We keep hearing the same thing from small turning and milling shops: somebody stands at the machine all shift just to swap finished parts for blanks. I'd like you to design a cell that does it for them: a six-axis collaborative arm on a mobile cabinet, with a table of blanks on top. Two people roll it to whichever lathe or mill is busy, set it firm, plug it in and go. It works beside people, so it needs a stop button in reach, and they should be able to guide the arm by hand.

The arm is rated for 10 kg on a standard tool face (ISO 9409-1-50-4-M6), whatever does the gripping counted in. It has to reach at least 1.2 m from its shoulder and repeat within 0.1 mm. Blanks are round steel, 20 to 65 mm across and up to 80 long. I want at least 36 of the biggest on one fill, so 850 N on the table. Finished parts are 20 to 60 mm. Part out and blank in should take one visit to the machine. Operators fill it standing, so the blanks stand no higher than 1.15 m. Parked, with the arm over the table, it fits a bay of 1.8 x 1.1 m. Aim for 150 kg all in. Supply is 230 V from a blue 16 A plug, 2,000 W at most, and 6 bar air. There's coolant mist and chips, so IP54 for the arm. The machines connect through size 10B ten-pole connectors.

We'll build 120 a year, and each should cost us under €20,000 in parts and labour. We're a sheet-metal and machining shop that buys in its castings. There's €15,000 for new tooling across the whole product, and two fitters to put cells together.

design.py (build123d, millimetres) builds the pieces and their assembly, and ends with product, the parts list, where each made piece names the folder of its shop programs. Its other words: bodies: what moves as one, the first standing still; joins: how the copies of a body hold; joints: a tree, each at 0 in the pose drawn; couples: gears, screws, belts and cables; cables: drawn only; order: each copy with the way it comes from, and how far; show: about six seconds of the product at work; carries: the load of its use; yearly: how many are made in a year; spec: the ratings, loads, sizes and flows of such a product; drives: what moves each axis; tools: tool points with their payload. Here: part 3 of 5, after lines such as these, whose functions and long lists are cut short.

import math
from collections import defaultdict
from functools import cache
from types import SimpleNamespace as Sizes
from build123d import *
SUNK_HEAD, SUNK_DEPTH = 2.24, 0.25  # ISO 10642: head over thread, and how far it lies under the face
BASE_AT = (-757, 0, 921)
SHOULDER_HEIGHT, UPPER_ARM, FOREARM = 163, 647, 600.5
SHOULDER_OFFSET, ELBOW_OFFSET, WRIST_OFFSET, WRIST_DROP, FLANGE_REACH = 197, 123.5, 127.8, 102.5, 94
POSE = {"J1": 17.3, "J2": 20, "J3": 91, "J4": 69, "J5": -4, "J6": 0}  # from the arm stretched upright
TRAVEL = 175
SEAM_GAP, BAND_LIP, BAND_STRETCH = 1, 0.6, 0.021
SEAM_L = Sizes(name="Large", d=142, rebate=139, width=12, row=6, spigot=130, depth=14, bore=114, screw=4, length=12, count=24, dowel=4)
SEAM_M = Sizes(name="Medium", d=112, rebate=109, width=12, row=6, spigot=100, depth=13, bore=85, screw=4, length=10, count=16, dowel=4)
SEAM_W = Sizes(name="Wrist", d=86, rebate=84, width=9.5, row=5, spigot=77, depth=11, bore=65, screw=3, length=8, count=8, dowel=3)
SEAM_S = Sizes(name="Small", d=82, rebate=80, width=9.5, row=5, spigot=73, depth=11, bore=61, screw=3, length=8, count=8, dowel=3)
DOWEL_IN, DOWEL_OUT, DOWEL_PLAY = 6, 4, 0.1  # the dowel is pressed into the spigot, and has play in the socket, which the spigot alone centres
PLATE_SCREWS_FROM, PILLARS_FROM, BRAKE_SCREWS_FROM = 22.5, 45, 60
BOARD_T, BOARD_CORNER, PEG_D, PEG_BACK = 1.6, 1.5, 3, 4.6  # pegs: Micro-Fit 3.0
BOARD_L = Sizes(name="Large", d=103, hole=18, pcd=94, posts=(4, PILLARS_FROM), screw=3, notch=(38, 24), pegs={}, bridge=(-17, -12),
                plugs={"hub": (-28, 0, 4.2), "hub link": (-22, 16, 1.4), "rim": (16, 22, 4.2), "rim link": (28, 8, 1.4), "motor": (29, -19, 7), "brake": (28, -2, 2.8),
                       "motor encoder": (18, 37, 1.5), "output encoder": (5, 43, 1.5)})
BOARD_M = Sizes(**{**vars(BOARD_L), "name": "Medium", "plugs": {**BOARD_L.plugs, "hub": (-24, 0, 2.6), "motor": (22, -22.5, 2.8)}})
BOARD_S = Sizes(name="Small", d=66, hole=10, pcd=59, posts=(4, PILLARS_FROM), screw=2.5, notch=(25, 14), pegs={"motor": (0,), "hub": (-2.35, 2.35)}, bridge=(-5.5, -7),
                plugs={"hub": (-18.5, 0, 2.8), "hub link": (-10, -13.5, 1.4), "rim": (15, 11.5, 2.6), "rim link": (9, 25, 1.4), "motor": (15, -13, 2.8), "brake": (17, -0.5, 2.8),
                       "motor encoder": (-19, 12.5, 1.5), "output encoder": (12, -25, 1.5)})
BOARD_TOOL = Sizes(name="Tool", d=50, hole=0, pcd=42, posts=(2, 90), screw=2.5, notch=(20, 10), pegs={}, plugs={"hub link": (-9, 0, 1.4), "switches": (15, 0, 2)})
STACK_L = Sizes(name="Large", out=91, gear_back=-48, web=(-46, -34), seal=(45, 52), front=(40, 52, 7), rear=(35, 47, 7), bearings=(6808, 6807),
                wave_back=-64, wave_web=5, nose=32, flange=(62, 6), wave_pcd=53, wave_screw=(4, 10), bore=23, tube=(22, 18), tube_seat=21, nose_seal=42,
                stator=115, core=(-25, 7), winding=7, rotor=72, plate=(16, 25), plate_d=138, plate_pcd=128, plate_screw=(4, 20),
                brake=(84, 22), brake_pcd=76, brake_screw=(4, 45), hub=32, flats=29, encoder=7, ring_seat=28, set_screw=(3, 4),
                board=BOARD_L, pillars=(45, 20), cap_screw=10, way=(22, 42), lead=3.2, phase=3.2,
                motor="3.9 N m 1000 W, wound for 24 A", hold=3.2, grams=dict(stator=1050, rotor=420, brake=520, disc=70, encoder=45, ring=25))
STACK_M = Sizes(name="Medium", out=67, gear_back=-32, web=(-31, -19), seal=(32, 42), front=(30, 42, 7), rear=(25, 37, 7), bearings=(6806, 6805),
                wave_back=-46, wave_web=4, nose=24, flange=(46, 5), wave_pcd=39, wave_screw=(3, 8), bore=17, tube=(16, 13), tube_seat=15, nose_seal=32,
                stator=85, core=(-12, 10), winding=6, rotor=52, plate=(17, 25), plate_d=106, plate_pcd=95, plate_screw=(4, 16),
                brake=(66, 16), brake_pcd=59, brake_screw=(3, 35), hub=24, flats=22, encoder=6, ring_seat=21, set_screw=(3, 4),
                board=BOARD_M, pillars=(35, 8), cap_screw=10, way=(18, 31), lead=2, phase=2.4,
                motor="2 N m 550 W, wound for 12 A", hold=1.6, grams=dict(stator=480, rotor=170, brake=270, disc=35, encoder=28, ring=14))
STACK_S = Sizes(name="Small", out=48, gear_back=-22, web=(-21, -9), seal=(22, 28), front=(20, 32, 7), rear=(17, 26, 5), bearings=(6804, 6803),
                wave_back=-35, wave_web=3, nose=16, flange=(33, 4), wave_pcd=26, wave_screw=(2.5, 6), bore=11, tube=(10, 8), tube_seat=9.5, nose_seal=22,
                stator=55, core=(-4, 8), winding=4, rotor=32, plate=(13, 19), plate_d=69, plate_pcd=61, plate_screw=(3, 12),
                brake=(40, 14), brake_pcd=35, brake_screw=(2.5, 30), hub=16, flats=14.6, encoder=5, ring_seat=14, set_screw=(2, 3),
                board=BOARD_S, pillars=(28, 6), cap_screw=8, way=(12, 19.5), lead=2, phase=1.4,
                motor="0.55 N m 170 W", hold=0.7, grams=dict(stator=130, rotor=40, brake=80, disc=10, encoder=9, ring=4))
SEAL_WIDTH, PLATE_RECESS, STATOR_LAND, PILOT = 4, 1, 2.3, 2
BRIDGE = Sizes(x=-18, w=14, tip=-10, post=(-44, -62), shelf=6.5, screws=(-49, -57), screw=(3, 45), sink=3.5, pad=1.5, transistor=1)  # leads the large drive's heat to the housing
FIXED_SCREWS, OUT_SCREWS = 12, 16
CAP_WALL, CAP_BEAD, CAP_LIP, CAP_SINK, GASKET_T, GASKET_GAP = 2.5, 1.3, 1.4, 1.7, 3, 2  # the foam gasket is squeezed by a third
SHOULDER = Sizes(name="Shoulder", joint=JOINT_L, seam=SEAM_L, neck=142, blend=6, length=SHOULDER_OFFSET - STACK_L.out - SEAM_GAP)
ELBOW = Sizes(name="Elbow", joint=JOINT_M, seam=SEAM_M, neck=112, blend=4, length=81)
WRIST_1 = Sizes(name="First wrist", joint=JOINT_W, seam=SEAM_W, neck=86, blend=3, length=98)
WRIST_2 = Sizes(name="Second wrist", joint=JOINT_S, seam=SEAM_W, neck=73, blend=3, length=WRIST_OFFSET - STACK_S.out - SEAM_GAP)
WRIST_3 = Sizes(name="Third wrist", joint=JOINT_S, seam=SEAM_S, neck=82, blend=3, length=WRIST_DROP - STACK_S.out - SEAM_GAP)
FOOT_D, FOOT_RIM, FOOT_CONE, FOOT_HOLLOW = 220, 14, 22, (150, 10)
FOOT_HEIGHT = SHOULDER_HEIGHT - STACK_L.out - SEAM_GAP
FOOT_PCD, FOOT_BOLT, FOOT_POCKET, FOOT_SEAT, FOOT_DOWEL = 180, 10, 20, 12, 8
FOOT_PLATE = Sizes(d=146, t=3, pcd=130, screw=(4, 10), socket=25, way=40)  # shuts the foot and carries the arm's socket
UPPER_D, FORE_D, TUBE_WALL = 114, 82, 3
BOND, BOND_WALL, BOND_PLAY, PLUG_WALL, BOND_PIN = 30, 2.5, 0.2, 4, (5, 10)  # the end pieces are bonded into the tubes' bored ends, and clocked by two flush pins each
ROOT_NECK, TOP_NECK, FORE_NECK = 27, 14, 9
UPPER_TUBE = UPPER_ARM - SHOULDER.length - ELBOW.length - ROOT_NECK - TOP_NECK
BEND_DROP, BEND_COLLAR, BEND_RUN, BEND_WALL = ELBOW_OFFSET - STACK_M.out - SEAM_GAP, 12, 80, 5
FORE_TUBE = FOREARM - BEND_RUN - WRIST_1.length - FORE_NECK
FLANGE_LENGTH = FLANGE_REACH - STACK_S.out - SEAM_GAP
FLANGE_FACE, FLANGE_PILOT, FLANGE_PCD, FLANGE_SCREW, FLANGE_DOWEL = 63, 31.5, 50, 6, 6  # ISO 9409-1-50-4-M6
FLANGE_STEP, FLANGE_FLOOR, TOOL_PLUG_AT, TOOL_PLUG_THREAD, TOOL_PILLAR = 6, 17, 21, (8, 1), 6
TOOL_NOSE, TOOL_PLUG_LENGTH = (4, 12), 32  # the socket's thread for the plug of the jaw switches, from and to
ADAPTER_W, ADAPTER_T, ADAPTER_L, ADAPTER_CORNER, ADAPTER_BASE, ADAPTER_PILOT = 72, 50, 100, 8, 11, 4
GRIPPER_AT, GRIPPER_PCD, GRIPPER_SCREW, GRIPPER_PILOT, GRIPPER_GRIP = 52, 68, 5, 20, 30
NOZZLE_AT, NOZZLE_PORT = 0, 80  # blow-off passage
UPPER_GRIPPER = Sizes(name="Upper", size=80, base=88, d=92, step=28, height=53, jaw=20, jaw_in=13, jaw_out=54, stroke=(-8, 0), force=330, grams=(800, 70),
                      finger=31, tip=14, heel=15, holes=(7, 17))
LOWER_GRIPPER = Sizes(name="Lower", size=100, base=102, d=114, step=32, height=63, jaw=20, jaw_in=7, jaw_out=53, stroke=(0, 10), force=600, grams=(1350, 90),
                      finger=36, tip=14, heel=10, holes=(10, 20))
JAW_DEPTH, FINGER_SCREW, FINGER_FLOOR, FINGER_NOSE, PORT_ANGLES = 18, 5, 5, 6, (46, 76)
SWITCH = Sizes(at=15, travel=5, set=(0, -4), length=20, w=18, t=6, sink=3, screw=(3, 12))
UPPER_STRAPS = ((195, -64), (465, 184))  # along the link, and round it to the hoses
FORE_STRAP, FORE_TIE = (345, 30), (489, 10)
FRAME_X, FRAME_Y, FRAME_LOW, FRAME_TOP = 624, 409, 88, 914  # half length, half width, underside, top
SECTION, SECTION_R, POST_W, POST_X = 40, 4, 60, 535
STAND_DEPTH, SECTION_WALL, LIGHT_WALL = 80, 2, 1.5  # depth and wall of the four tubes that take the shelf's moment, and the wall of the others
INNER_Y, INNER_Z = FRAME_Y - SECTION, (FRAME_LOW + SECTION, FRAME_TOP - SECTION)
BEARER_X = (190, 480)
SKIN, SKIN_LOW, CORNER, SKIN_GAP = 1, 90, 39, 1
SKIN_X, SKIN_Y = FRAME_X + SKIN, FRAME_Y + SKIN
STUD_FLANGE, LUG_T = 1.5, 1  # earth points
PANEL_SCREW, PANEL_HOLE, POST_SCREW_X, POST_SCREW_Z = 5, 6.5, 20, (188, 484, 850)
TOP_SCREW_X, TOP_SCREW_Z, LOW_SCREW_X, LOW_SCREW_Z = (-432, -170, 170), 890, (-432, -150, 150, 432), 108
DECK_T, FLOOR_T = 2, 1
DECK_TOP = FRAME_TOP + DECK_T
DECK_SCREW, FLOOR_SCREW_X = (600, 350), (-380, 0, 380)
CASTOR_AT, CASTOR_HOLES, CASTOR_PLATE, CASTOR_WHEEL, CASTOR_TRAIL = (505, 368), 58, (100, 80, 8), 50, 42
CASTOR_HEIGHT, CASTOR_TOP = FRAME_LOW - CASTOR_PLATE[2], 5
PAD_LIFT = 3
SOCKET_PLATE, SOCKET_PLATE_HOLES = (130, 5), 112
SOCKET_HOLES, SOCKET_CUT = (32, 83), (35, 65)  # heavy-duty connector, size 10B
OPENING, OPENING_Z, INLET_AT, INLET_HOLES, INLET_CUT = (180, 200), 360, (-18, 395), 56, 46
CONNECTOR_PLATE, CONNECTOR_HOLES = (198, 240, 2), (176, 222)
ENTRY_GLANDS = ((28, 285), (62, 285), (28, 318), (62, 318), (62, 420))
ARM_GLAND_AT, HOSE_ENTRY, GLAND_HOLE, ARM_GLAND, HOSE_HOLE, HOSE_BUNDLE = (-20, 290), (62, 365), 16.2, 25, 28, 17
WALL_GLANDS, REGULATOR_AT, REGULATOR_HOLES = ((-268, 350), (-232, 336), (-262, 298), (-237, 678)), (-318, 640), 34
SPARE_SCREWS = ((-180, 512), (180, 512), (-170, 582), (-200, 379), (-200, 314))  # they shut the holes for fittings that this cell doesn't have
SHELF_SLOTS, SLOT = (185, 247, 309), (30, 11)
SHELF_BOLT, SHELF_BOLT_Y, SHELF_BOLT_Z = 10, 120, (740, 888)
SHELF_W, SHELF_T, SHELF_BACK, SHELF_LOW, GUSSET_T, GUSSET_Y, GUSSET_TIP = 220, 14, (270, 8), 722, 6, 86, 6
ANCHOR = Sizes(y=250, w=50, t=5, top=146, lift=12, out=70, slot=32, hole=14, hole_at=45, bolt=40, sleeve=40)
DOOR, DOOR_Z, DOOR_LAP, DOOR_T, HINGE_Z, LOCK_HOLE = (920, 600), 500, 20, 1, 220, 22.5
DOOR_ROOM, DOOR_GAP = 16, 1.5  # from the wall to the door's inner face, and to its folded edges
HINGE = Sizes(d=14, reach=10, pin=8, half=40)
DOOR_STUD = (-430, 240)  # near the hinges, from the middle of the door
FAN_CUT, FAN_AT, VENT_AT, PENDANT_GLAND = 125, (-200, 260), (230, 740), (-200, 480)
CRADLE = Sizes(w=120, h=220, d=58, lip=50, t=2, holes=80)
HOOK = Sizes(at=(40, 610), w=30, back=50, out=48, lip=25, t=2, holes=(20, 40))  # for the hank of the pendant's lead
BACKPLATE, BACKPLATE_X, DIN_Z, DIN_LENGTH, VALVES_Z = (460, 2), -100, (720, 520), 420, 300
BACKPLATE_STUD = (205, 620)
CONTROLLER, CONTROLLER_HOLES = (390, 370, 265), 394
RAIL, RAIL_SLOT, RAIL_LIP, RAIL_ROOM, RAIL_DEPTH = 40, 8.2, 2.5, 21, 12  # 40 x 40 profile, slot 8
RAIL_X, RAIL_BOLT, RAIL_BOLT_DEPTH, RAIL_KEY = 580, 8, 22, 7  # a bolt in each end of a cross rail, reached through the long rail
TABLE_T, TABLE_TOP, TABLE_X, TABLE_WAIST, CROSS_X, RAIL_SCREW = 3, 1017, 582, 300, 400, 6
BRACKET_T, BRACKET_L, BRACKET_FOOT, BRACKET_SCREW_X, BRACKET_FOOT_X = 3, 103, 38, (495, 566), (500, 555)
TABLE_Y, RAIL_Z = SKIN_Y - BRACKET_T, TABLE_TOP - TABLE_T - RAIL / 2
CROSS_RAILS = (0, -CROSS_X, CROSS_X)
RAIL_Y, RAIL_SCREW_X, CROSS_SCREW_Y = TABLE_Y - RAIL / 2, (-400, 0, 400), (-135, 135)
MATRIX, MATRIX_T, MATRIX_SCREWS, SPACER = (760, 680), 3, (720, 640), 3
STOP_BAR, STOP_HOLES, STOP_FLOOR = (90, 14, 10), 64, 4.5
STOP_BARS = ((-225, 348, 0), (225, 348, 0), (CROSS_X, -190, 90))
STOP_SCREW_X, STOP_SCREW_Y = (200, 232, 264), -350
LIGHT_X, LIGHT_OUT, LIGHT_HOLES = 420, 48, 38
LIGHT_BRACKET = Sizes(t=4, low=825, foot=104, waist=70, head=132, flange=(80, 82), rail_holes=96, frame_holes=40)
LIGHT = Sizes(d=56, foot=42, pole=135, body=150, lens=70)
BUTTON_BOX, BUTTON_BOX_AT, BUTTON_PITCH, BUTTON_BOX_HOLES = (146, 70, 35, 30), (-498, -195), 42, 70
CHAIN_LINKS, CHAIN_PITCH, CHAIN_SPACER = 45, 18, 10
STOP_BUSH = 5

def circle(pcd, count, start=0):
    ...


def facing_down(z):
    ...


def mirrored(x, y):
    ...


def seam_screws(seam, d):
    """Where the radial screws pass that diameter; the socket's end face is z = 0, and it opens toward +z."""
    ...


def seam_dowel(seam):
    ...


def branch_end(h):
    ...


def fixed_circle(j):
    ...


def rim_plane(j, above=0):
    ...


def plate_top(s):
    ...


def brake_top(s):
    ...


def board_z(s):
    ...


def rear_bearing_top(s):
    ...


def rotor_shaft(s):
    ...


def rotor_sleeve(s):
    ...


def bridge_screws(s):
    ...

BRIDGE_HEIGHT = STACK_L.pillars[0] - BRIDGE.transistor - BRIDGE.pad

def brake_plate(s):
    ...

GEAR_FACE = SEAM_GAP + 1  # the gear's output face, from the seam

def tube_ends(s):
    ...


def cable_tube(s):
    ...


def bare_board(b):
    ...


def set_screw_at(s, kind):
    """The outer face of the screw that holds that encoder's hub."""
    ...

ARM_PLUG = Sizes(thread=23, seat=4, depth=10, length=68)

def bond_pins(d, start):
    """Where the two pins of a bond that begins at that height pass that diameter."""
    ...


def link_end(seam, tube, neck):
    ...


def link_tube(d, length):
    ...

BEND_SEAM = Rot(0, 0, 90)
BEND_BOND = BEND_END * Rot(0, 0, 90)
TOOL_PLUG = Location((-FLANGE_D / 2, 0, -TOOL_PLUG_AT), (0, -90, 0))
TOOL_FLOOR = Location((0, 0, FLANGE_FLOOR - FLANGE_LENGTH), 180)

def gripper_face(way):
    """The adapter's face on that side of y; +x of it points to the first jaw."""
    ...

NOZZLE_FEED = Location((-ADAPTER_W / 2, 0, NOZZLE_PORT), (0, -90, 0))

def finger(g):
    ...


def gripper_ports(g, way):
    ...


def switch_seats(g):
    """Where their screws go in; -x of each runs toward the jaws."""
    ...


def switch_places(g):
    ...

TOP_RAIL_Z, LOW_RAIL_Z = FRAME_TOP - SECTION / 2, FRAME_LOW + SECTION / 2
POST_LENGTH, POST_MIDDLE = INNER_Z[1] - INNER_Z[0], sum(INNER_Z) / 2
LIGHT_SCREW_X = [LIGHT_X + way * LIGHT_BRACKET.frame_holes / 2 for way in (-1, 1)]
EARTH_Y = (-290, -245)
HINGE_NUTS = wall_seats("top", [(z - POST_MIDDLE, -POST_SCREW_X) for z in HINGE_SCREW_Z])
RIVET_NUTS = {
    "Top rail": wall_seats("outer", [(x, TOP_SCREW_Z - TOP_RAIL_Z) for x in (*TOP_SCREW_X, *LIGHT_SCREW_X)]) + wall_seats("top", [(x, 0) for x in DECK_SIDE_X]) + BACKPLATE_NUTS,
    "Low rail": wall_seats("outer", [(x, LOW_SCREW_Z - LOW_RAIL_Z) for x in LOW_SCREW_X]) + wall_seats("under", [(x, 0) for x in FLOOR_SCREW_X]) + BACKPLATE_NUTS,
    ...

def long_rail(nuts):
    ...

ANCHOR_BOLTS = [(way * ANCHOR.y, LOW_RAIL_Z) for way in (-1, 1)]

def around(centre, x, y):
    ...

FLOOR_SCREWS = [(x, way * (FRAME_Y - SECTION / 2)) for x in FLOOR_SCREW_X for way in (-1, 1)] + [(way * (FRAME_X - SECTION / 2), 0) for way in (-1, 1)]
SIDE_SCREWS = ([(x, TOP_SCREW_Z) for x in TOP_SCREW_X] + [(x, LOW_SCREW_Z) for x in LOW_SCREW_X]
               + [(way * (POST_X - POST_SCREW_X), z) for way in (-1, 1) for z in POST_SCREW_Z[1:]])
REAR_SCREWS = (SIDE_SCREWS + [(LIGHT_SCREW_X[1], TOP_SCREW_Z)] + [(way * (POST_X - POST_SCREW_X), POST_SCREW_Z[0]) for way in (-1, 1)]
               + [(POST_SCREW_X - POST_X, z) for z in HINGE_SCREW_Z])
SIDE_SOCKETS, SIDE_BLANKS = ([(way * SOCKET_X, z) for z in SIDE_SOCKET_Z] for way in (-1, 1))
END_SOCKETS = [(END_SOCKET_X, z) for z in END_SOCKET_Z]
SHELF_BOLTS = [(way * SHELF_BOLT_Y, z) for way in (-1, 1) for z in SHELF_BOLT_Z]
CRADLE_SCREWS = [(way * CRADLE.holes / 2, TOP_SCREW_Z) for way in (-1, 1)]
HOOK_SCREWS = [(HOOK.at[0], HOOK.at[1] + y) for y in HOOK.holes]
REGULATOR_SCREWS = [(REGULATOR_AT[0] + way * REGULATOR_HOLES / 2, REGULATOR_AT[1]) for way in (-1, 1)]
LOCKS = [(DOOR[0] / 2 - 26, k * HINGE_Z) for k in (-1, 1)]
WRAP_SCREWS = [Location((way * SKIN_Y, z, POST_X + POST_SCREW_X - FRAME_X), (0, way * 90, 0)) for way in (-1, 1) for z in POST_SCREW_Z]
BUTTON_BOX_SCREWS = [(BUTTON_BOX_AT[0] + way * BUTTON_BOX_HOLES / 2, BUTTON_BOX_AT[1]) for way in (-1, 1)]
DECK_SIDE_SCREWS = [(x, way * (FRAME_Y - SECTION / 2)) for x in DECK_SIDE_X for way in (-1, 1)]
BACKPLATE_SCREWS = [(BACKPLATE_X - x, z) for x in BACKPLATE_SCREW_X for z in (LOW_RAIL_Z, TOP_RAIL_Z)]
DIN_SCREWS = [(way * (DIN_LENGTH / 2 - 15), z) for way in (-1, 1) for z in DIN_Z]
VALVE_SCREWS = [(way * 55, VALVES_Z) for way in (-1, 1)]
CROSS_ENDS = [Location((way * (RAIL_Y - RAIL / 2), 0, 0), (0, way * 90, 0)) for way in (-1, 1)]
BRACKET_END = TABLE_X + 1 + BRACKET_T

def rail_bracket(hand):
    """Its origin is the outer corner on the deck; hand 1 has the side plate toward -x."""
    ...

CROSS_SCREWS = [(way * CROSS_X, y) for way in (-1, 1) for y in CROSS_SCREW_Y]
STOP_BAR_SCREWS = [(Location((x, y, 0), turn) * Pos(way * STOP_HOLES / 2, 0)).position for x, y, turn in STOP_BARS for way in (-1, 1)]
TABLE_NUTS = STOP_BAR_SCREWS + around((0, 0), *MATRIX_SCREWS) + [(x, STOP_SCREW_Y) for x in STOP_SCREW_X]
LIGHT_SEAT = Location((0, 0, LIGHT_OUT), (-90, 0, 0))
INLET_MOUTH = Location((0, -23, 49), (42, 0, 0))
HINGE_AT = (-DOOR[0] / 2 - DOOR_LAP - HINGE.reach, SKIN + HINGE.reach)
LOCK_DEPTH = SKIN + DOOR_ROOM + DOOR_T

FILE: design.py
def make_large_rotor_shaft():
    return rotor_shaft(STACK_L)


def make_large_rotor_sleeve():
    return rotor_sleeve(STACK_L)


def make_large_brake_plate():
    return brake_plate(STACK_L)


def make_large_cable_tube():
    return cable_tube(STACK_L)


def make_medium_rotor_shaft():
    return rotor_shaft(STACK_M)


def make_medium_rotor_sleeve():
    return rotor_sleeve(STACK_M)


def make_medium_brake_plate():
    return brake_plate(STACK_M)


def make_medium_cable_tube():
    return cable_tube(STACK_M)


def make_small_rotor_shaft():
    return rotor_shaft(STACK_S)


def make_small_rotor_sleeve():
    return rotor_sleeve(STACK_S)


def make_small_brake_plate():
    return brake_plate(STACK_S)


def make_small_cable_tube():
    return cable_tube(STACK_S)


def make_large_drive_board():
    return bare_board(BOARD_L)


def make_medium_drive_board():
    return bare_board(BOARD_M)


def make_small_drive_board():
    return bare_board(BOARD_S)


def make_tool_board():
    return bare_board(BOARD_TOOL)


def make_upper_arm_root():
    return link_end(SEAM_L, UPPER_D, ROOT_NECK)


def make_upper_arm_head():
    return link_end(SEAM_M, UPPER_D, TOP_NECK)


def make_forearm_head():
    return link_end(SEAM_W, FORE_D, FORE_NECK)


def make_upper_arm_tube():
    return link_tube(UPPER_D, UPPER_TUBE)


def make_forearm_tube():
    return link_tube(FORE_D, FORE_TUBE)


def make_upper_finger():
    return finger(UPPER_GRIPPER)


def make_lower_finger():
    return finger(LOWER_GRIPPER)


def make_top_rail():
    return long_rail(RIVET_NUTS["Top rail"])


def make_low_rail():
    return long_rail(RIVET_NUTS["Low rail"])


def make_right_bracket():
    return rail_bracket(1)


def make_left_bracket():
    return rail_bracket(-1)


# ================================================================ where the copies go, what joins them, and in which order
places, bodies, joins, joints, couples, drives = defaultdict(list), defaultdict(list), [], [], [], []
fasteners, lugs = {}, {}
X, Y, Z = Vector(1, 0, 0), Vector(0, 1, 0), Vector(0, 0, 1)


def frame(origin, z, x):
    return Plane(origin, x_dir=x, z_dir=z).location


def point(at, x=0, y=0, z=0):
    return [round(v, 3) for v in (at * Pos(x, y, z)).position]


def way(at, direction=Z):
    return [round(v, 6) for v in (at * Pos(direction)).position - at.position]


def lay(name, body, *where):
    first = len(places[name]) + 1
    places[name] += where
    names = [f"{name}-{first + k}" for k in range(len(where))]
    bodies[body] += names
    return names


def join(how, first, *others):
    joins.extend([first[0], name, how] for other in others for name in other)


class Steps(list):
    """A sub-assembly, with the steps that build it."""

    def bring(self, names, direction, travel):
        self.append({"put": names, "from": list(direction), "travel": travel} if self else {"put": names})
        return names

    def put(self, name, body, at, direction=Z, travel=60):
        return self.bring(lay(name, body, at), way(at, direction), travel)

    def each(self, name, body, where, direction=Z, travel=40):
        names, batches = lay(name, body, *where), defaultdict(list)
        for copy, at in zip(names, where):
            batches[tuple(v + 0 for v in way(at, direction))].append(copy)
        for key, batch in batches.items():
            self.bring(batch, key, travel)
        return names

    def screws(self, kind, size, body, where, travel=0):
        """Those of the arm, the hand, the foot and the castors are set with medium thread locker."""
        name = f"{kind} M{size[0]}x{size[1]}"
        fasteners[name] = (kind, *size)
        return self.each(name, body, list(where), Z, travel or size[1] + 20)

    def mount(self, name, steps, direction, travel):
        self.append({"group": name, "steps": list(steps)})
        self.append({"put": ["@" + name], "from": list(direction), "travel": travel} if len(self) > 1 else {"put": ["@" + name]})

    def wind(self, name, body, at, how):
        names = lay(name, body, at)
        self.append({"put": names, "in_place": how})
        return names


def spots(at, pattern, z=0, flip=False):
    return [at * (p if isinstance(p, Location) else Pos(*tuple(p)[:2])) * (facing_down(z) if flip else Pos(0, 0, z)) for p in pattern]


def earth_point(steps, sheet, name, body, at, metal="Steel"):
    """A stud on the inside of a sheet, with the lug of its own earth wire."""
    join("weld", sheet, steps.put(f"{metal} weld stud", body, at, Z, 20))
    lugs[name] = (body, at * Pos(0, 0, STUD_FLANGE))
    steps.put("Earth lug", *lugs[name], Z, 20)
    steps.put("Lock nut M5", body, at * Pos(0, 0, STUD_FLANGE + LUG_T), Z, 20)


def pinned(steps, spigot, seam, body, at):
    join("press", spigot, steps.put(f"Dowel {seam.dowel}x{DOWEL_IN + DOWEL_OUT}", body, at * seam_dowel(seam) * Pos(0, 0, -DOWEL_OUT), -Z, 20))

def close_seam(steps, socket, seam, body, at):
    steps.screws("Sunk screw", (seam.screw, seam.length), body, [at * p for p in seam_screws(seam, seam.rebate - 2 * SUNK_DEPTH)])
    join("press", socket, steps.wind(f"{seam.name} band", body, at * Pos(0, 0, -seam.width), "opened"))  # it is stretched on and grips by its own tension


def module(axis, h, at, body, out_body, seam_at):
    """One joint: its housing stands at "at" on one body, and its output flange in the seam of the other. Gives its steps and its housing."""
    j, s, b = h.joint, h.joint.stack, h.joint.stack.board
    steps, spin, size, out, far = Steps(), axis + " rotor", s.name, seam_at * Pos(0, 0, s.out + SEAM_GAP), s.out + j.top
    up, down = way(at), way(at, -Z)

    def bearing(k, sizes, z):
        where = at * Pos(0, 0, z - sizes[2])
        inner, outer = lay(f"Inner ring {s.bearings[k]}", spin, where), lay(f"Outer ring {s.bearings[k]}", body, where)
        steps.bring(inner + outer, up, far)
        return inner, outer

    case = steps.put(f"{h.name} housing", body, at)
    join("press", case, steps.put(f"{size} lip seal", body, at * Pos(0, 0, s.web[0]), -Z, far))
    shaft = steps.put(f"{size} rotor shaft", spin, at, -Z, far)
    front = bearing(0, s.front, s.web[1])  # each bearing is pressed on by its inner ring, with the shaft standing on its nose
    steps.put(f"{size} rotor sleeve", spin, at, Z, far)
    magnets, coils = steps.put(f"{size} rotor", spin, at, Z, far), steps.put(f"{size} stator", body, at, Z, far)
    rear = bearing(1, s.rear, rear_bearing_top(s))
    steps.put(f"{size} brake plate", body, at, Z, far)
    steps.screws("Cap screw", s.plate_screw, body, spots(at, circle(s.plate_pcd, 4, PLATE_SCREWS_FROM), plate_top(s)), far)
    steps.put(f"{size} wave spring", body, at * Pos(0, 0, rear_bearing_top(s)), Z, far / 2)
    flex, spline, wave = lay(f"{j.name} flexspline", body, at), lay(f"{j.name} circular spline", out_body, out), lay(f"{j.name} wave generator", spin, at)
    steps.bring(flex + spline + wave, down, far / 2)
    steps.screws("Cap screw", j.fixed_screw, body, spots(at, fixed_circle(j), s.gear_back - j.ring, True), far / 2)
    steps.screws("Cap screw", s.wave_screw, spin, spots(at, circle(s.wave_pcd, 4, 45), s.wave_back - s.wave_web, True), far / 2)
    output = Steps()
    flange = output.put(f"{j.name} output flange", out_body, seam_at)
    join("press", flange, output.put(f"{size} nose seal", out_body, seam_at * facing_down(GEAR_FACE + PILOT + SEAL_WIDTH), -Z, 20))
    tube = output.put(f"{size} cable tube", out_body, out, Z, 20)
    start, end = tube_ends(s)
    join("press", tube, output.each(f"{size} edge ring", out_body, [out * facing_down(start), out * Pos(0, 0, end)], Z, 20))
    pinned(output, flange, j.seam, out_body, seam_at)
    steps.mount(axis + " output", output, down, far)
    steps.screws("Cap screw", j.out_screw, out_body, spots(seam_at, circle(j.out_pcd, OUT_SCREWS), GEAR_FACE - j.web, True))
    brake = at * Pos(0, 0, s.plate[1])
    steps.bring(lay(f"{size} brake", body, brake) + lay(f"{size} brake disc", spin, brake), up, far / 2)
    for k, (kind, ring_body) in enumerate((("motor", spin), ("output", out_body))):
        level = at * Pos(0, 0, brake_top(s) + k * s.encoder)
        steps.bring(lay(f"{size} {kind} encoder", body, level) + lay(f"{size} {kind} encoder ring", ring_body, level), up, far / 2)
        steps.screws("Set screw", s.set_screw, ring_body, [level * set_screw_at(s, kind)], s.brake[0] / 2)
    steps.screws("Cap screw", s.brake_screw, body, spots(at, circle(s.brake_pcd, 3, BRAKE_SCREWS_FROM), brake_top(s) + 2 * s.encoder), far / 2)
    if bridge_screws(s):
        bridge = steps.put("Heat bridge", body, at * Pos(0, 0, plate_top(s)), Z, far / 2)
        steps.screws("Cap screw", BRIDGE.screw, body, spots(at, bridge_screws(s), plate_top(s) + BRIDGE_HEIGHT - BRIDGE.sink))
        join("glue", bridge, steps.put("Thermal pad", body, at * Pos(BRIDGE.x, (BRIDGE.tip + BRIDGE.post[0]) / 2, plate_top(s) + BRIDGE_HEIGHT), Z, 20))
    posts = list(circle(b.pcd, 4, PILLARS_FROM))
    steps.each(f"Pillar M{b.screw}x{s.pillars[0]}", body, spots(at, posts, plate_top(s)), Z, far / 2)
    steps.put(f"{b.name} drive board", body, at * Pos(0, 0, board_z(s)), Z, 40)
    steps.each(f"Pillar M{b.screw}x{s.pillars[1]}", body, spots(at, posts, board_z(s) + BOARD_T))
    join("press", shaft, front[0], rear[0])
    join("glue", shaft, magnets)
    join("glue", case, coils, front[1])  # the front bearing locates the shaft; its retaining compound is of the kind that can be pressed out
    join("glue", tube, flange)

    # The flexspline stands in the housing, so the wave generator makes ratio + 1 turns for one of the circular spline.
    # The range is the joint's own; the controller narrows it where arm, cabinet or hoses would meet.
    carried = axis in ("J1", "J2")  # these two housings turn about their own output
    joints.append({"name": axis, "type": "hinge", "on": out_body if carried else body, "moves": body if carried else out_body, "at": point(at, z=s.gear_back - j.ring / 2),
                   "axis": down if axis in ("J2", "J3") else up, "range": [-TRAVEL - POSE[axis], TRAVEL - POSE[axis]]})
    joints.append({"name": spin, "type": "hinge", "on": body, "moves": spin, "at": point(at), "axis": joints[-1]["axis"]})
    couples.append({"follows": spin, "drive": axis, "ratio": (j.ratio + 1) * (-1 if carried else 1), "between": wave + (flex if carried else spline), "unit": True})
    drives.append({"joint": axis, "by": coils + magnets, "rated": j.torque[0], "peak": j.torque[1], "speed": j.speed, "brake": True})
    return steps, case


def close_cap(steps, h, at, body):
    j, s = h.joint, h.joint.stack
    steps.put(f"{j.name} gasket", body, at * rim_plane(j).location, Rot(0, j.slope, 0).z_axis.direction, 70)
    steps.put(f"{j.name} cap", body, at, Z, 70)
    steps.screws("Cover screw", (s.board.screw, s.cap_screw), body, spots(at, circle(s.board.pcd, 4, PILLARS_FROM), j.top - CAP_SINK))


def tube_link(steps, body, first, name, tube_at, d, length, last, last_at, seam):
    """Bonds a link's tube on its first end piece, and the last end piece into it. The pins go in while the glue is wet, and set the two axes parallel."""
    tube = steps.put(name, body, tube_at, Z, BOND + 10)
    end = steps.put(last, body, last_at, -Z, BOND + 10)
    join("glue", tube, first, end)
    for plug, start in ((first, 0), (end, length - BOND)):
        pins = steps.each("Dowel {}x{}".format(*BOND_PIN), body, [tube_at * at * Pos(0, 0, -BOND_PIN[1]) for at in bond_pins(d - 0.2, start)], Z, 20)
        join("press", tube, pins)
        join("press", plug, pins)
    pinned(steps, end, seam, body, last_at)


# The frames of the links, and in them the six housings
FOOT_AT = Pos(BASE_AT)
TURRET = FOOT_AT * Rot(0, 0, POSE["J1"]) * Pos(0, 0, SHOULDER_HEIGHT)
UPPER = TURRET * Rot(0, POSE["J2"], 0) * Pos(0, -SHOULDER_OFFSET, 0)
FORE = UPPER * Pos(0, ELBOW_OFFSET, UPPER_ARM) * Rot(0, POSE["J3"], 0)
WRIST = FORE * Pos(0, -WRIST_OFFSET, FOREARM) * Rot(0, POSE["J4"], 0)
PALM = WRIST * Pos(0, 0, WRIST_DROP) * Rot(0, 0, -POSE["J5"])
H1, H2, H3 = TURRET * frame((0, 0, 0), Z, -Y), UPPER * frame((0, 0, 0), -Y, Z), UPPER * frame((0, 0, UPPER_ARM), -Y, -Z)
H4, H5, H6 = FORE * frame((0, 0, FOREARM), Y, -Z), WRIST * frame((0, 0, 0), -Z, Y), PALM * frame((0, 0, 0), Y, -Z)
ARM = ((SHOULDER, H1, "shoulder"), (SHOULDER, H2, "upper arm"), (ELBOW, H3, "upper arm"), (WRIST_1, H4, "forearm"), (WRIST_2, H5, "first wrist"), (WRIST_3, H6, "second wrist"))
ARM_SOCKET_AT = FOOT_AT * facing_down(FOOT_HOLLOW[1] - FOOT_PLATE.t)
FOOT_SEAM = FOOT_AT * Pos(0, 0, FOOT_HEIGHT)
BEND = FORE * frame((0, -BEND_DROP, 0), -Y, Z)
TOOL_SEAM = H6 * Pos(0, 0, -STACK_S.out - SEAM_GAP) * Rot(0, 0, 90 + POSE["J6"])
TOOL_BOARD_AT = TOOL_SEAM * TOOL_FLOOR * Pos(0, 0, TOOL_PILLAR)
HAND = TOOL_SEAM * facing_down(-FLANGE_LENGTH)
GRIPPERS = ((UPPER_GRIPPER, 1), (LOWER_GRIPPER, -1))

FRONT, REAR = frame((0, -FRAME_Y, 0), -Y, X), frame((0, FRAME_Y, 0), Y, -X)
ARM_END, FAR_END = frame((-FRAME_X, 0, 0), -X, -Y), frame((FRAME_X, 0, 0), X, Y)
SWITCHGEAR = frame((BACKPLATE_X, -INNER_Y, 0), Y, -X)
CONTROLLER_AT = Pos(sum(BEARER_X) / 2, 0, INNER_Z[0])
PENDANT_AT = FAR_END * Pos(0, TOP_SCREW_Z + 12 - CRADLE.h + CRADLE.t + 95, SKIN + CRADLE.t + 3.2)
LIGHT_AT = FRONT * Pos(LIGHT_X, TABLE_TOP, SKIN)
# Switchgear on the rails: rail, place along it, sizes, what it is, grams
DEVICES = {"Isolator": (0, 150, (36, 85, 70), "isolator and circuit breaker with 30 mA residual current trip, 2 poles, 230 V C10", 220),
           "Earth terminal": (0, 178, (6, 60, 48), "earth terminal block 2.5 mm2, whose foot makes contact with the rail", 12),
           "Mains filter": (0, 95, (50, 90, 75), "mains filter 230 V 10 A", 300),
           "Power supply": (0, 30, (40, 125, 113), "power supply 230 V to 24 V 5 A 120 W", 600),
           "Safety relay": (0, -28, (45, 100, 115), "safety relay 24 V, PL d: three two-channel stop inputs, feedback loop, outputs at once and after 0.5 s", 300),
           "First contactor": (0, -85, (45, 78, 86), "safety contactor 48 V DC 40 A with mirror contact, coil 24 V", 400),
           "Second contactor": (0, -140, (45, 78, 86), "safety contactor 48 V DC 40 A with mirror contact, coil 24 V", 400),
           "Brake chopper": (0, -188, (42, 125, 110), "soft start and brake chopper 48 V 40 A, clamps at 54 V, with resistor 1.5 ohm for 500 J a stop", 600),
           "Bus breaker": (1, -170, (18, 85, 70), "circuit breaker 60 V DC C32", 120),
           "Terminal row": (1, 70, (160, 60, 48), "terminal blocks 2.5 mm2 with earth bar and a 2 A fuse for each 24 V branch and for the arm's control rail", 320),
           "Relay row": (1, -90, (100, 90, 78), "interface relays 24 V for the machine link", 300)}


def build_frame(order):
    low = list(order.put("Low rail", "cabinet", Pos(0, SECTION / 2 - FRAME_Y, LOW_RAIL_Z)))
    across = [Rot(0, 0, turn) * Pos(0, SECTION / 2 - FRAME_X, 0) for turn in (-90, 90)]
    ends = [order.put(name, "cabinet", Pos(0, 0, LOW_RAIL_Z) * at)[0] for name, at in zip(("Low cross rail", "Far low rail"), across)]
    bearers = order.each("Bearer", "cabinet", [Location((x, 0, LOW_RAIL_Z), 90) for x in BEARER_X], Z, 60)
    low += order.put("Low rail", "cabinet", Rot(0, 0, 180) * Pos(0, SECTION / 2 - FRAME_Y, LOW_RAIL_Z), -Y)
    plates = order.each("Castor plate", "cabinet", [Pos(x, y, CASTOR_HEIGHT) for x, y in mirrored(*CASTOR_AT)], -Z)
    posts = order.each("Post", "cabinet", [frame((x, y, POST_MIDDLE), (0, y, 0), Z) for x, y in mirrored(POST_X, FRAME_Y - SECTION / 2)], X)
    uprights = order.each("Upright", "cabinet", [frame((SECTION / 2 - FRAME_X, y, POST_MIDDLE), -X, Z) for y in (-SHELF_BOLT_Y, SHELF_BOLT_Y)], X)
    top = order.each("Top rail", "cabinet", [Rot(0, 0, turn) * Pos(0, SECTION / 2 - FRAME_Y, TOP_RAIL_Z) for turn in (0, 180)])
    heads = [order.put(name, "cabinet", Pos(0, 0, TOP_RAIL_Z) * at)[0] for name, at in zip(("Top cross rail", "Far top rail"), across)]
    for k in (0, 1):
        join("weld", low[k:], ends, bearers, plates[k::2], posts[k::2])
        join("weld", top[k:], heads, posts[k::2])
        join("weld", uprights[k:], ends[:1], heads[:1])
    sleeves = order.each("Sleeve", "cabinet", spots(ARM_END, SHELF_BOLTS, -SECTION_WALL, True), Z, STAND_DEPTH + 10)
    joins.extend([tube, sleeve, "weld"] for tube, sleeve in zip((uprights[1], heads[0], uprights[0], heads[0]), sleeves))
    join("weld", ends[1:], order.each("Short sleeve", "cabinet", spots(FAR_END, ANCHOR_BOLTS, -SECTION_WALL, True), Z, SECTION + 10))
    for name, y in zip(("inlet", "earth bar"), EARTH_Y):
        earth_point(order, bearers, name, "cabinet", Location((BEARER_X[0], y, INNER_Z[0]), 180))
    for name, seats in RIVET_NUTS.items():
        for k, at in enumerate(places[name], 1):
            join("crimp", [f"{name}-{k}"], order.each("Rivet nut", "cabinet", spots(at, seats), Z, 20))
    join("crimp", posts[3:], order.each("Rivet nut", "cabinet", spots(places["Post"][3], HINGE_NUTS), Z, 20))
    steps = Steps()
    earth_point(steps, steps.put("Floor pan", "cabinet", Pos(0, 0, FRAME_LOW - FLOOR_T)), "floor", "cabinet", Pos(-400, -270, FRAME_LOW), "Aluminium")
    order.mount("floor", steps, -Z, 60)
    order.screws("Button screw", (PANEL_SCREW, 10), "cabinet", spots(Location(), FLOOR_SCREWS, FRAME_LOW - FLOOR_T, True))
    for k, (x, y) in enumerate(mirrored(*CASTOR_AT), 1):
        at, fork, wheel, foot = Pos(x, y), f"castor {k}", f"wheel {k}", f"pad {k}"
        hub = at * Location((-CASTOR_TRAIL, 0, CASTOR_WHEEL / 2), (-90, 0, 0))
        screw_jack = lay("Castor thumb wheel", fork, at * Pos(4, 0)) + lay("Castor pad", foot, at * Pos(4, 0))
        order.bring(lay("Castor top", "cabinet", at) + lay("Castor body", fork, at) + screw_jack + lay("Castor wheel", wheel, hub), -Z, 40)
        order.screws("Cap screw", (6, 12), "cabinet", spots(at, around((0, 0), CASTOR_HOLES, CASTOR_HOLES), CASTOR_HEIGHT - CASTOR_TOP, True), 90)
        joints.append({"name": fork, "type": "hinge", "on": "cabinet", "moves": fork, "at": point(at, z=72), "axis": list(Z)})
        joints.append({"name": wheel, "type": "hinge", "on": fork, "moves": wheel, "at": point(hub), "axis": list(Y)})
        joints.append({"name": foot, "type": "slide", "on": fork, "moves": foot, "at": point(at, 4, 0, 30), "axis": list(-Z), "range": [0, PAD_LIFT], "holds_by": screw_jack})


def build_electrics(order):
    order.put("Controller", "cabinet", CONTROLLER_AT, Z, 820)
    order.screws("Cap screw", (PANEL_SCREW, 12), "cabinet", spots(CONTROLLER_AT, around((0, 0), BEARER_X[1] - BEARER_X[0], CONTROLLER_HOLES), 3), 300)
    steps, face = Steps(), SWITCHGEAR * Pos(0, 0, BACKPLATE[1])
    earth_point(steps, steps.put("Backplate", "cabinet", SWITCHGEAR), "backplate", "cabinet", face * Location((*BACKPLATE_STUD, 0), -90), "Aluminium")
    rails = steps.each("DIN rail", "cabinet", spots(face, [(0, z) for z in DIN_Z]))
    steps.screws("Button screw", (4, 10), "cabinet", spots(face, DIN_SCREWS, 1))
    steps.each("Lock nut M4", "cabinet", spots(SWITCHGEAR, DIN_SCREWS, 0, True))
    for name, (row, x, *_) in DEVICES.items():
        join("snap", rails[row:], steps.put(name, "cabinet", face * Pos(x, DIN_Z[row])))
    steps.put("Valve island", "cabinet", face * Pos(0, VALVES_Z))
    steps.screws("Cap screw", (4, 30), "cabinet", spots(face, VALVE_SCREWS, 22), 60)
    steps.each("Lock nut M4", "cabinet", spots(SWITCHGEAR, VALVE_SCREWS, 0, True))
    order += [{"group": "switchgear", "steps": steps}, {"put": ["@switchgear"], "path": [[0, 10, 0], [0, 0, 840]]}]
    order.screws("Button screw", (PANEL_SCREW, 10), "cabinet", spots(face, BACKPLATE_SCREWS), 300)


def fit_glands(steps, wall, where, outside, inside, d=16):
    steps.each(f"Gland M{d}", "cabinet", spots(wall, where, outside))
    steps.each(f"Gland nut M{d}", "cabinet", spots(wall, where, inside, True))


def bolt(order, wall, where, outside, length):
    order.each("Washer M10", "cabinet", spots(wall, where, outside))
    order.screws("Cap screw", (SHELF_BOLT, length), "cabinet", spots(wall, where, outside + 2))


def bolt_through(order, wall, where, outside, depth, length):
    """M10 bolts through a tube of the frame and its sleeves."""
    bolt(order, wall, where, outside, length)
    order.each("Washer M10", "cabinet", spots(wall, where, -depth, True))
    order.each("Lock nut M10", "cabinet", spots(wall, where, -depth - 2, True))


def fit_sockets(steps, wall, sockets, blanks, turn):
    steps.each("Socket plate", "cabinet", spots(wall, sockets + blanks, -SOCKET_PLATE[1]), -Z)
    steps.screws("Button screw", (4, 6), "cabinet", spots(wall, [p for c in sockets + blanks for p in around(c, SOCKET_PLATE_HOLES, SOCKET_PLATE_HOLES)], SKIN))
    for at in spots(wall, sockets, SKIN):
        steps.bring([lay(f"Socket {part}", "cabinet", at * Rot(0, 0, turn))[0] for part in ("housing", "insert", "lever")], way(wall), 40)
        steps.screws("Button screw", (4, 10), "cabinet", spots(at, around((0, 0), *SOCKET_HOLES), 4), 45)


def build_walls(order):
    steps = Steps()
    panel = steps.put("Arm end panel", "cabinet", ARM_END)
    earth_point(steps, panel, "arm end", "cabinet", ARM_END * Pos(200, 490) * facing_down(0))
    join("glue", panel, steps.each("Slot cover", "cabinet", spots(ARM_END, [(k * SHELF_SLOTS[1], SHELF_BOLT_Z[0]) for k in (-1, 1)], 0, True), Z, 20))
    fit_sockets(steps, ARM_END, END_SOCKETS, [], 180)
    plate = steps.put("Connector plate", "cabinet", ARM_END * Pos(0, 0, -CONNECTOR_PLATE[2]), -Z)
    earth_point(steps, plate, "connectors", "cabinet", ARM_END * Pos(10, 455) * facing_down(-CONNECTOR_PLATE[2]))
    steps.screws("Button screw", (4, 10), "cabinet", spots(ARM_END, around((0, OPENING_Z), *CONNECTOR_HOLES), SKIN))
    fit_glands(steps, ARM_END, ENTRY_GLANDS, 0, -CONNECTOR_PLATE[2])
    fit_glands(steps, ARM_END, [ARM_GLAND_AT], 0, -CONNECTOR_PLATE[2], ARM_GLAND)
    fit_glands(steps, ARM_END, WALL_GLANDS, SKIN, 0)
    join("snap", plate, steps.put("Hose grommet", "cabinet", ARM_END * Pos(*HOSE_ENTRY)))
    inlet = ARM_END * Pos(*INLET_AT)
    steps.bring(lay("Inlet housing", "cabinet", inlet) + lay("Inlet collar", "cabinet", inlet * INLET_MOUTH), way(inlet), 50)
    steps.screws("Button screw", (4, 12), "cabinet", spots(inlet, around((0, 0), INLET_HOLES, INLET_HOLES), 4), 100)
    steps.each("Lock nut M4", "cabinet", spots(ARM_END, around((0, OPENING_Z), *CONNECTOR_HOLES) + around(INLET_AT, INLET_HOLES, INLET_HOLES), -CONNECTOR_PLATE[2], True))
    steps.screws("Button screw", (4, 10), "cabinet", spots(ARM_END, SPARE_SCREWS, SKIN))
    steps.each("Lock nut M4", "cabinet", spots(ARM_END, SPARE_SCREWS, 0, True))
    steps.put("Regulator", "cabinet", ARM_END * Pos(*REGULATOR_AT, SKIN))
    steps.screws("Button screw", (4, 10), "cabinet", spots(ARM_END, REGULATOR_SCREWS, 0, True))
    order.mount("arm end wall", steps, -X, 130)
    order.screws("Button screw", (PANEL_SCREW, 10), "cabinet", [ARM_END * at for at in WRAP_SCREWS])

    steps = Steps()
    panel = steps.put("Far end panel", "cabinet", FAR_END)
    join("snap", panel, steps.put("Filter fan", "cabinet", FAR_END * Pos(*FAN_AT, SKIN), Z, 80), steps.put("Exhaust filter", "cabinet", FAR_END * Pos(*VENT_AT, SKIN)))
    fit_glands(steps, FAR_END, [PENDANT_GLAND], SKIN, 0)
    steps.put("Lead hook", "cabinet", FAR_END * Pos(*HOOK.at, SKIN))
    steps.screws("Button screw", (4, 10), "cabinet", spots(FAR_END, HOOK_SCREWS, SKIN + HOOK.t))
    steps.each("Lock nut M4", "cabinet", spots(FAR_END, HOOK_SCREWS, 0, True))
    earth_point(steps, panel, "far end", "cabinet", FAR_END * Pos(-300, 560) * facing_down(0))
    order.mount("far end wall", steps, X, 130)
    hook = FAR_END * WRAP_SCREWS[2]
    order.screws("Button screw", (PANEL_SCREW, 10), "cabinet", [FAR_END * at for at in WRAP_SCREWS if at is not WRAP_SCREWS[2]])
    order.put("Chain spacer", "cabinet", hook)
    order.put("Chain", "cabinet", hook * Pos(0, 0, CHAIN_SPACER + 1))
    order.screws("Button screw", (PANEL_SCREW, 20), "cabinet", [hook * Pos(0, 0, CHAIN_SPACER + 2)])
    order.each("Anchor angle", "cabinet", spots(FAR_END, [(y, ANCHOR.lift) for y, _ in ANCHOR_BOLTS], SKIN))
    bolt(order, FAR_END, ANCHOR_BOLTS, SKIN + ANCHOR.t, ANCHOR.bolt)
    cradle = order.put("Pendant cradle", "cabinet", FAR_END * Pos(0, TOP_SCREW_Z, SKIN))
    order.screws("Button screw", (PANEL_SCREW, 10), "cabinet", spots(FAR_END, CRADLE_SCREWS, SKIN + CRADLE.t))

    steps = Steps()
    earth_point(steps, steps.put("Front panel", "cabinet", FRONT), "front", "cabinet", FRONT * Pos(-430, 480) * facing_down(0))
    fit_sockets(steps, FRONT, SIDE_SOCKETS, SIDE_BLANKS, 0)
    fit_glands(steps, FRONT, SIDE_BLANKS[1:], SKIN, 0)
    order.mount("front wall", steps, -Y, 60)
    order.screws("Button screw", (PANEL_SCREW, 10), "cabinet", spots(FRONT, SIDE_SCREWS, SKIN))

    steps, leaves = Steps(), spots(REAR, [(HINGE_AT[0], DOOR_Z + k * HINGE_Z) for k in (-1, 1)], HINGE_AT[1])
    panel = steps.put("Rear panel", "cabinet", REAR)
    inside = REAR * Pos(0, DOOR_Z, SKIN + DOOR_ROOM)
    pan = Steps()
    door = pan.put("Door", "door", inside)
    # The hinges' halves are welded on in one jig; panel and door are coated apart, then the seal is stuck in and the door is hung on the pins
    join("weld", panel, steps.each("Hinge pin leaf", "cabinet", leaves, Z, 30))
    join("weld", door, pan.each("Hinge eye leaf", "door", leaves, -X, 30))
    earth_point(pan, door, "door", "door", inside * Pos(*DOOR_STUD) * facing_down(0) * Rot(0, 0, 90))
    join("glue", door, pan.put("Door seal", "door", inside, -Z))
    earth_point(steps, panel, "rear", "cabinet", REAR * Pos(-400, 838) * facing_down(0))
    steps += [{"group": "door", "steps": pan}, {"put": ["@door"], "path": [[0, 0, HINGE.half], [0, 60, 0]]}]
    locks = dict(zip(("lock", "upper lock"), spots(inside, LOCKS, DOOR_T)))
    joints.append({"name": "door", "type": "hinge", "on": "cabinet", "moves": "door", "at": point(leaves[0]), "axis": list(-Z), "range": [0, 175], "after": dict.fromkeys(locks, 90),
                   "holds_by": "hand", "lifts_off": True})
    for name, lock in locks.items():
        unit = steps.bring(lay("Lock body", "door", lock) + lay("Lock knob", name, lock), Y, 50)
        steps.put("Lock nut", "door", lock * facing_down(-DOOR_T))
        steps.put("Lock cam", name, lock, -Z)
        steps.screws("Button screw", (5, 10), name, [lock * facing_down(-LOCK_DEPTH - 3)])
        joints.append({"name": name, "type": "hinge", "on": "door", "moves": name, "at": point(lock), "axis": list(Y), "range": [0, 90], "holds_by": unit})
    order.mount("rear wall", steps, Y, 60)
    order.screws("Button screw", (PANEL_SCREW, 10), "cabinet", spots(REAR, REAR_SCREWS, SKIN))
    return cradle


def build_shelf(order):
    steps = Steps()
    top = steps.put("Shelf top", "cabinet", FOOT_AT)
    back = steps.put("Shelf back", "cabinet", ARM_END * Pos(0, SHELF_LOW, SKIN), -Y)
    gussets = steps.each("Gusset", "cabinet", [frame((-SKIN_X - SHELF_BACK[1], y, BASE_AT[2] - SHELF_T), Y, -X) for y in (-GUSSET_Y, GUSSET_Y - GUSSET_T)], -Y)
    join("weld", top, back, gussets)
    join("weld", back, gussets)
    order.mount("shelf", steps, -X, 40)
    bolt_through(order, ARM_END, SHELF_BOLTS, SKIN + SHELF_BACK[1], STAND_DEPTH, 110)
    join("press", top, order.each(f"Dowel {FOOT_DOWEL}x24", "cabinet", spots(FOOT_AT, circle(FOOT_PCD, 2, 90), FOOT_SEAT - 24)))

def build_table(order):
    steps, box = Steps(), Pos(*BUTTON_BOX_AT, DECK_TOP)
    earth_point(steps, steps.put("Deck", "cabinet", Pos(0, 0, FRAME_TOP)), "deck", "cabinet", Pos(-400, -280) * facing_down(FRAME_TOP), "Aluminium")
    controls = [lay(name, "cabinet", box * Pos((k - 1) * BUTTON_PITCH, 0, sum(BUTTON_BOX[2:])))[0] for k, name in enumerate(("Start button", "Reset button", "Stop button"))]
    steps.bring(lay("Button box", "cabinet", box) + lay("Button box lid", "cabinet", box * Pos(0, 0, BUTTON_BOX[2])) + controls, Z, 40)
    steps.screws("Button screw", (4, 10), "cabinet", spots(Location(), BUTTON_BOX_SCREWS, FRAME_TOP, True))
    order.mount("deck", steps, Z, 40)
    order.screws("Cap screw", (PANEL_SCREW, 12), "cabinet", spots(Location(), mirrored(*DECK_SCREW) + [p for p in DECK_SIDE_SCREWS if not p[0]], DECK_TOP))
    for name, hand in (("Right bracket", 1), ("Left bracket", -1)):
        order.each(name, "cabinet", [Rot(0, 0, turn) * Pos(hand * BRACKET_END, -SKIN_Y, DECK_TOP) for turn in (0, 180)])
    order.screws("Cap screw", (PANEL_SCREW, 12), "cabinet", spots(Location(), [p for p in DECK_SIDE_SCREWS if p[0]], DECK_TOP + BRACKET_T), 120)

    steps, under = Steps(), TABLE_TOP - TABLE_T
    bracket_x = sorted(k * x for k in (-1, 1) for x in BRACKET_SCREW_X)
    light_x = [LIGHT_X + k * LIGHT_BRACKET.rail_holes / 2 for k in (-1, 1)]
    plate = steps.put("Table plate", "cabinet", Pos(0, 0, under))
    sides = {wall: wall * Pos(0, RAIL_Z, TABLE_Y - FRAME_Y) for wall in (FRONT, REAR)}
    for wall, k, more in ((FRONT, -1, light_x), (REAR, 1, [])):
        steps.put("Long rail", "cabinet", Pos(0, k * RAIL_Y, RAIL_Z), -Z)
        steps.each("Slot nut", "cabinet", [Pos(x, k * RAIL_Y, under) for x in RAIL_SCREW_X], X, 2 * TABLE_X)
        steps.screws("Cap screw", (RAIL_SCREW, 12), "cabinet", [Pos(x, k * RAIL_Y, TABLE_TOP) for x in RAIL_SCREW_X])
        steps.each("Slot nut", "cabinet", [sides[wall] * Pos(x, 0) for x in bracket_x + more], X, 2 * TABLE_X)
    for k, x in enumerate(CROSS_RAILS, 1):  # the bolts' heads slide along the long rails' inner slots
        cross, at = Steps(), Location((x, 0, RAIL_Z), 90)
        cross.put("Cross rail", "cabinet", at)
        cross.each("Slot nut", "cabinet", [Location((x, y, under), 90) for y in CROSS_SCREW_Y if x], X, 2 * TABLE_WAIST)
        cross.screws("Button screw", (RAIL_BOLT, 20), "cabinet", spots(at, CROSS_ENDS, RAIL_LIP))
        steps.mount(f"cross rail {k}", cross, X if x > 0 else -X, RAIL_X - abs(x) + RAIL)
    join("crimp", plate, steps.each("Rivet nut", "cabinet", spots(Location(), TABLE_NUTS, TABLE_TOP), Z, 20))
    steps.screws("Cap screw", (RAIL_SCREW, 12), "cabinet", spots(Location(), CROSS_SCREWS, TABLE_TOP))
    steps.each("Stop bar", "cabinet", [Location((x, y, TABLE_TOP), turn) for x, y, turn in STOP_BARS])
    steps.screws("Cap screw", (PANEL_SCREW, 12), "cabinet", spots(Location(), STOP_BAR_SCREWS, TABLE_TOP + STOP_FLOOR))
    steps.each("Stop bush", "cabinet", [Pos(x, STOP_SCREW_Y, TABLE_TOP) for x in STOP_SCREW_X])
    steps.screws("Button screw", (PANEL_SCREW, 12), "cabinet", [Pos(x, STOP_SCREW_Y, TABLE_TOP + STOP_BUSH) for x in STOP_SCREW_X])
    corners = around((0, 0), *MATRIX_SCREWS)
    steps.each("Spacer", "cabinet", spots(Location(), corners, TABLE_TOP))
    steps.put("Matrix", "cabinet", Pos(0, 0, TABLE_TOP + SPACER))
    steps.screws("Cap screw", (PANEL_SCREW, 16), "cabinet", spots(Location(), corners, TABLE_TOP + SPACER + MATRIX_T))
    order.mount("table", steps, Z, 120)
    for at in sides.values():
        order.screws("Button screw", (RAIL_SCREW, 12), "cabinet", spots(at, [(x, 0) for x in bracket_x], BRACKET_T))

    steps, seat = Steps(), LIGHT_AT * LIGHT_SEAT
    steps.put("Light bracket", "cabinet", LIGHT_AT)
    lens = LIGHT.pole + LIGHT.body
    tower = [("Light foot", 0), ("Light pole", 12), ("Light body", LIGHT.pole), ("Green lens", lens), ("Amber lens", lens + LIGHT.lens), ("Red lens", lens + 2 * LIGHT.lens),
             ("Light cap", lens + 3 * LIGHT.lens)]
    steps.bring([lay(name, "cabinet", seat * Pos(0, 0, z) * Rot(0, 0, 210 * (name == "Light body")))[0] for name, z in tower], Z, 30)
    steps.screws("Button screw", (4, 10), "cabinet", spots(seat, circle(LIGHT_HOLES, 3, 90), -LIGHT_BRACKET.t, True))
    order.each("Spacer", "cabinet", spots(sides[FRONT], [(x, 0) for x in light_x]))
    order.mount("light", steps, -Y, 40)
    order.screws("Button screw", (RAIL_SCREW, 16), "cabinet", spots(sides[FRONT], [(x, 0) for x in light_x], SPACER + LIGHT_BRACKET.t), 100)
    order.screws("Cover screw", (PANEL_SCREW, 12), "cabinet", spots(FRONT, [(x, TOP_SCREW_Z) for x in LIGHT_SCREW_X], SKIN + LIGHT_BRACKET.t))


def build_arm(order):
    steps = Steps()
    steps.put("Foot plate", "cabinet", FOOT_AT * Pos(0, 0, FOOT_HOLLOW[1] - FOOT_PLATE.t))
    steps.put("Arm socket", "cabinet", ARM_SOCKET_AT, Z, 20)
    steps.put(f"Gland nut M{FOOT_PLATE.socket}", "cabinet", FOOT_AT * Pos(0, 0, FOOT_HOLLOW[1]), Z, 20)
    foot = steps.put("Foot", "cabinet", FOOT_AT, Z, 30)
    steps.screws("Button screw", FOOT_PLATE.screw, "cabinet", spots(ARM_SOCKET_AT, circle(FOOT_PLATE.pcd, 4)))
    order.mount("foot", steps, Z, 30)
    order.screws("Cap screw", (FOOT_BOLT, 25), "cabinet", spots(FOOT_AT, circle(FOOT_PCD, 4, 45), FOOT_SEAT), 80)
    root, top, fore_end = H2 * branch_end(SHOULDER), H3 * branch_end(ELBOW), H4 * branch_end(WRIST_1)
    second, fourth, fifth = H1 * branch_end(SHOULDER), H5 * branch_end(WRIST_2), H6 * branch_end(WRIST_3)
    arm = Steps()
    steps, j1 = module("J1", SHOULDER, H1, "shoulder", "cabinet", FOOT_SEAM)
    arm.mount("J1", steps, Z, 0)
    steps, j2 = module("J2", SHOULDER, H2, "upper arm", "shoulder", second)
    arm.mount("J2", steps, way(second), 40)
    close_seam(arm, j1, SEAM_L, "shoulder", second)

    steps = Steps()
    first = steps.put("Upper arm root", "upper arm", root)
    pinned(steps, first, SEAM_L, "upper arm", root)
    tube_link(steps, "upper arm", first, "Upper arm tube", root * Pos(0, 0, ROOT_NECK), UPPER_D, UPPER_TUBE, "Upper arm head", top, SEAM_M)
    arm.mount("upper link", steps, way(root), 40)
    close_seam(arm, j2, SEAM_L, "upper arm", root)
    steps, j3 = module("J3", ELBOW, H3, "upper arm", "forearm", BEND * BEND_SEAM)
    arm.mount("J3", steps, way(top, -Z), 40)
    close_seam(arm, j3, SEAM_M, "upper arm", top)

    steps = Steps()
    bend = steps.put("Forearm bend", "forearm", BEND)
    tube_link(steps, "forearm", bend, "Forearm tube", BEND * BEND_BOND, FORE_D, FORE_TUBE, "Forearm head", fore_end, SEAM_W)
    arm.mount("fore link", steps, way(BEND, -Z), 40)
    close_seam(arm, bend, SEAM_M, "forearm", BEND * BEND_SEAM)
    for axis, h, at, body, out_body, out_seam, own_seam in (("J4", WRIST_1, H4, "forearm", "first wrist", fourth, fore_end),
                                                            ("J5", WRIST_2, H5, "first wrist", "second wrist", fifth, fourth),
                                                            ("J6", WRIST_3, H6, "second wrist", "hand", TOOL_SEAM, fifth)):
        steps, case = module(axis, h, at, body, out_body, out_seam)
        arm.mount(axis, steps, way(own_seam, -Z), 30)
        close_seam(arm, case, h.seam, body, own_seam)
    steps, b, posts = Steps(), BOARD_TOOL, list(circle(BOARD_TOOL.pcd, *BOARD_TOOL.posts))
    flange = steps.put("Tool flange", "hand", TOOL_SEAM)
    steps.put("Tool socket", "hand", TOOL_SEAM * TOOL_PLUG, Z, 20)
    steps.each(f"Pillar M{b.screw}x{TOOL_PILLAR}", "hand", spots(TOOL_BOARD_AT, posts, -TOOL_PILLAR))
    steps.put("Tool board", "hand", TOOL_BOARD_AT, Z, 40)
    steps.screws("Cap screw", (b.screw, 6), "hand", spots(TOOL_BOARD_AT, posts, BOARD_T), 40)
    arm.mount("tool flange", steps, way(TOOL_SEAM, -Z), 30)
    close_seam(arm, flange, SEAM_S, "hand", TOOL_SEAM)
    order.mount("arm", arm, Z, 40)  # it comes down with its caps off, and a cord draws the foot's leads up the tube of J1
    close_seam(order, foot, SEAM_L, "cabinet", FOOT_SEAM)
    for joint in ARM:  # the caps go on last, when all leads are plugged
        close_cap(order, *joint)
    order.put("Arm plug", "cabinet", ARM_SOCKET_AT * Pos(0, 0, ARM_PLUG.seat), Z, 30)


def gripper_at(side):
    return HAND * gripper_face(side)


def air_elbows(g, side):
    """The two fittings of a gripper; +x of each is its mouth, which looks toward the adapter."""
    return [gripper_at(side) * port for port in gripper_ports(g, side)]


def build_hand(order):
    adapter = lay("Adapter", "hand", HAND)
    join("press", ["Tool flange-1"], order.put(f"Dowel {FLANGE_DOWEL}x12", "hand", HAND * Pos(FLANGE_PCD / 2, 0, -6), Z, 20))
    order.bring(adapter, way(HAND), 20)
    order.screws("Cap screw", (FLANGE_SCREW, 20), "hand", spots(HAND, circle(FLANGE_PCD, 4, 45), ADAPTER_BASE), ADAPTER_L + 20)
    order.put("Tool plug", "hand", TOOL_SEAM * TOOL_PLUG * Pos(0, 0, TOOL_NOSE[0]), Z, 20)
    order.put("Nozzle", "hand", HAND * Pos(NOZZLE_AT, 0, ADAPTER_L), Z, 20)
    order.put("Air elbow", "hand", HAND * NOZZLE_FEED * Rot(0, 0, 180), Z, 20)
    for g, side in GRIPPERS:
        at, name, steps = gripper_at(side), g.name.lower(), Steps()
        turns = [at * Rot(0, 0, 120 * k) for k in range(3)]
        case, jaws = lay(f"{g.name} gripper", "hand", at), [lay(f"{g.name} jaw", f"{name} jaw {k + 1}", turn)[0] for k, turn in enumerate(turns)]
        steps.bring(case + jaws, Z, 0)
        steps.each("Jaw switch", "hand", spots(at, switch_places(g)), Z, 20)
        steps.screws("Button screw", SWITCH.screw, "hand", spots(at, switch_seats(g), SWITCH.t))
        steps.each("Air elbow", "hand", air_elbows(g, side), Z, 20)
        order.mount(name + " gripper", steps, way(at), 30)
        order.screws("Cap screw", (GRIPPER_SCREW, 40), "hand", spots(at, circle(GRIPPER_PCD, 3, 90 * side), GRIPPER_GRIP), 80)
        for k, (turn, jaw) in enumerate(zip(turns, jaws), 1):
            body, seat = f"{name} jaw {k}", turn * Pos(g.jaw_in, 0, g.height + 1)
            order.put(f"{g.name} finger", body, seat, Z, 45)
            order.screws("Cap screw", (FINGER_SCREW, 12), body, spots(seat, [(x, 0) for x in g.holes], FINGER_FLOOR), 50)
            joints.append({"name": body, "type": "slide", "on": "hand", "moves": body, "at": point(seat), "axis": way(turn, X), "range": list(g.stroke)})
            # One piston and wedge move a gripper's three jaws together; each is listed with a third of its force
            drives.append({"joint": body, "by": case + [jaw], "rated": g.force, "peak": g.force, "speed": 60})
    for link, body, tube, name, straps in ((UPPER, "upper arm", "Upper arm tube-1", "Upper arm strap", UPPER_STRAPS), (FORE, "forearm", "Forearm tube-1", "Forearm strap", [FORE_STRAP]),
                                           (FORE, "forearm", "Forearm tube-1", "Forearm tie", [FORE_TIE])):
        for z, turn in straps:
            join("tie", [tube], order.wind(name, body, link * Location((0, 0, z), turn), "wound"))


order = Steps()
build_frame(order)
build_electrics(order)
cradle = build_walls(order)
build_shelf(order)
build_table(order)
build_arm(order)
build_hand(order)
join("rests", cradle, order.put("Pendant", "cabinet", PENDANT_AT, Y, 260))
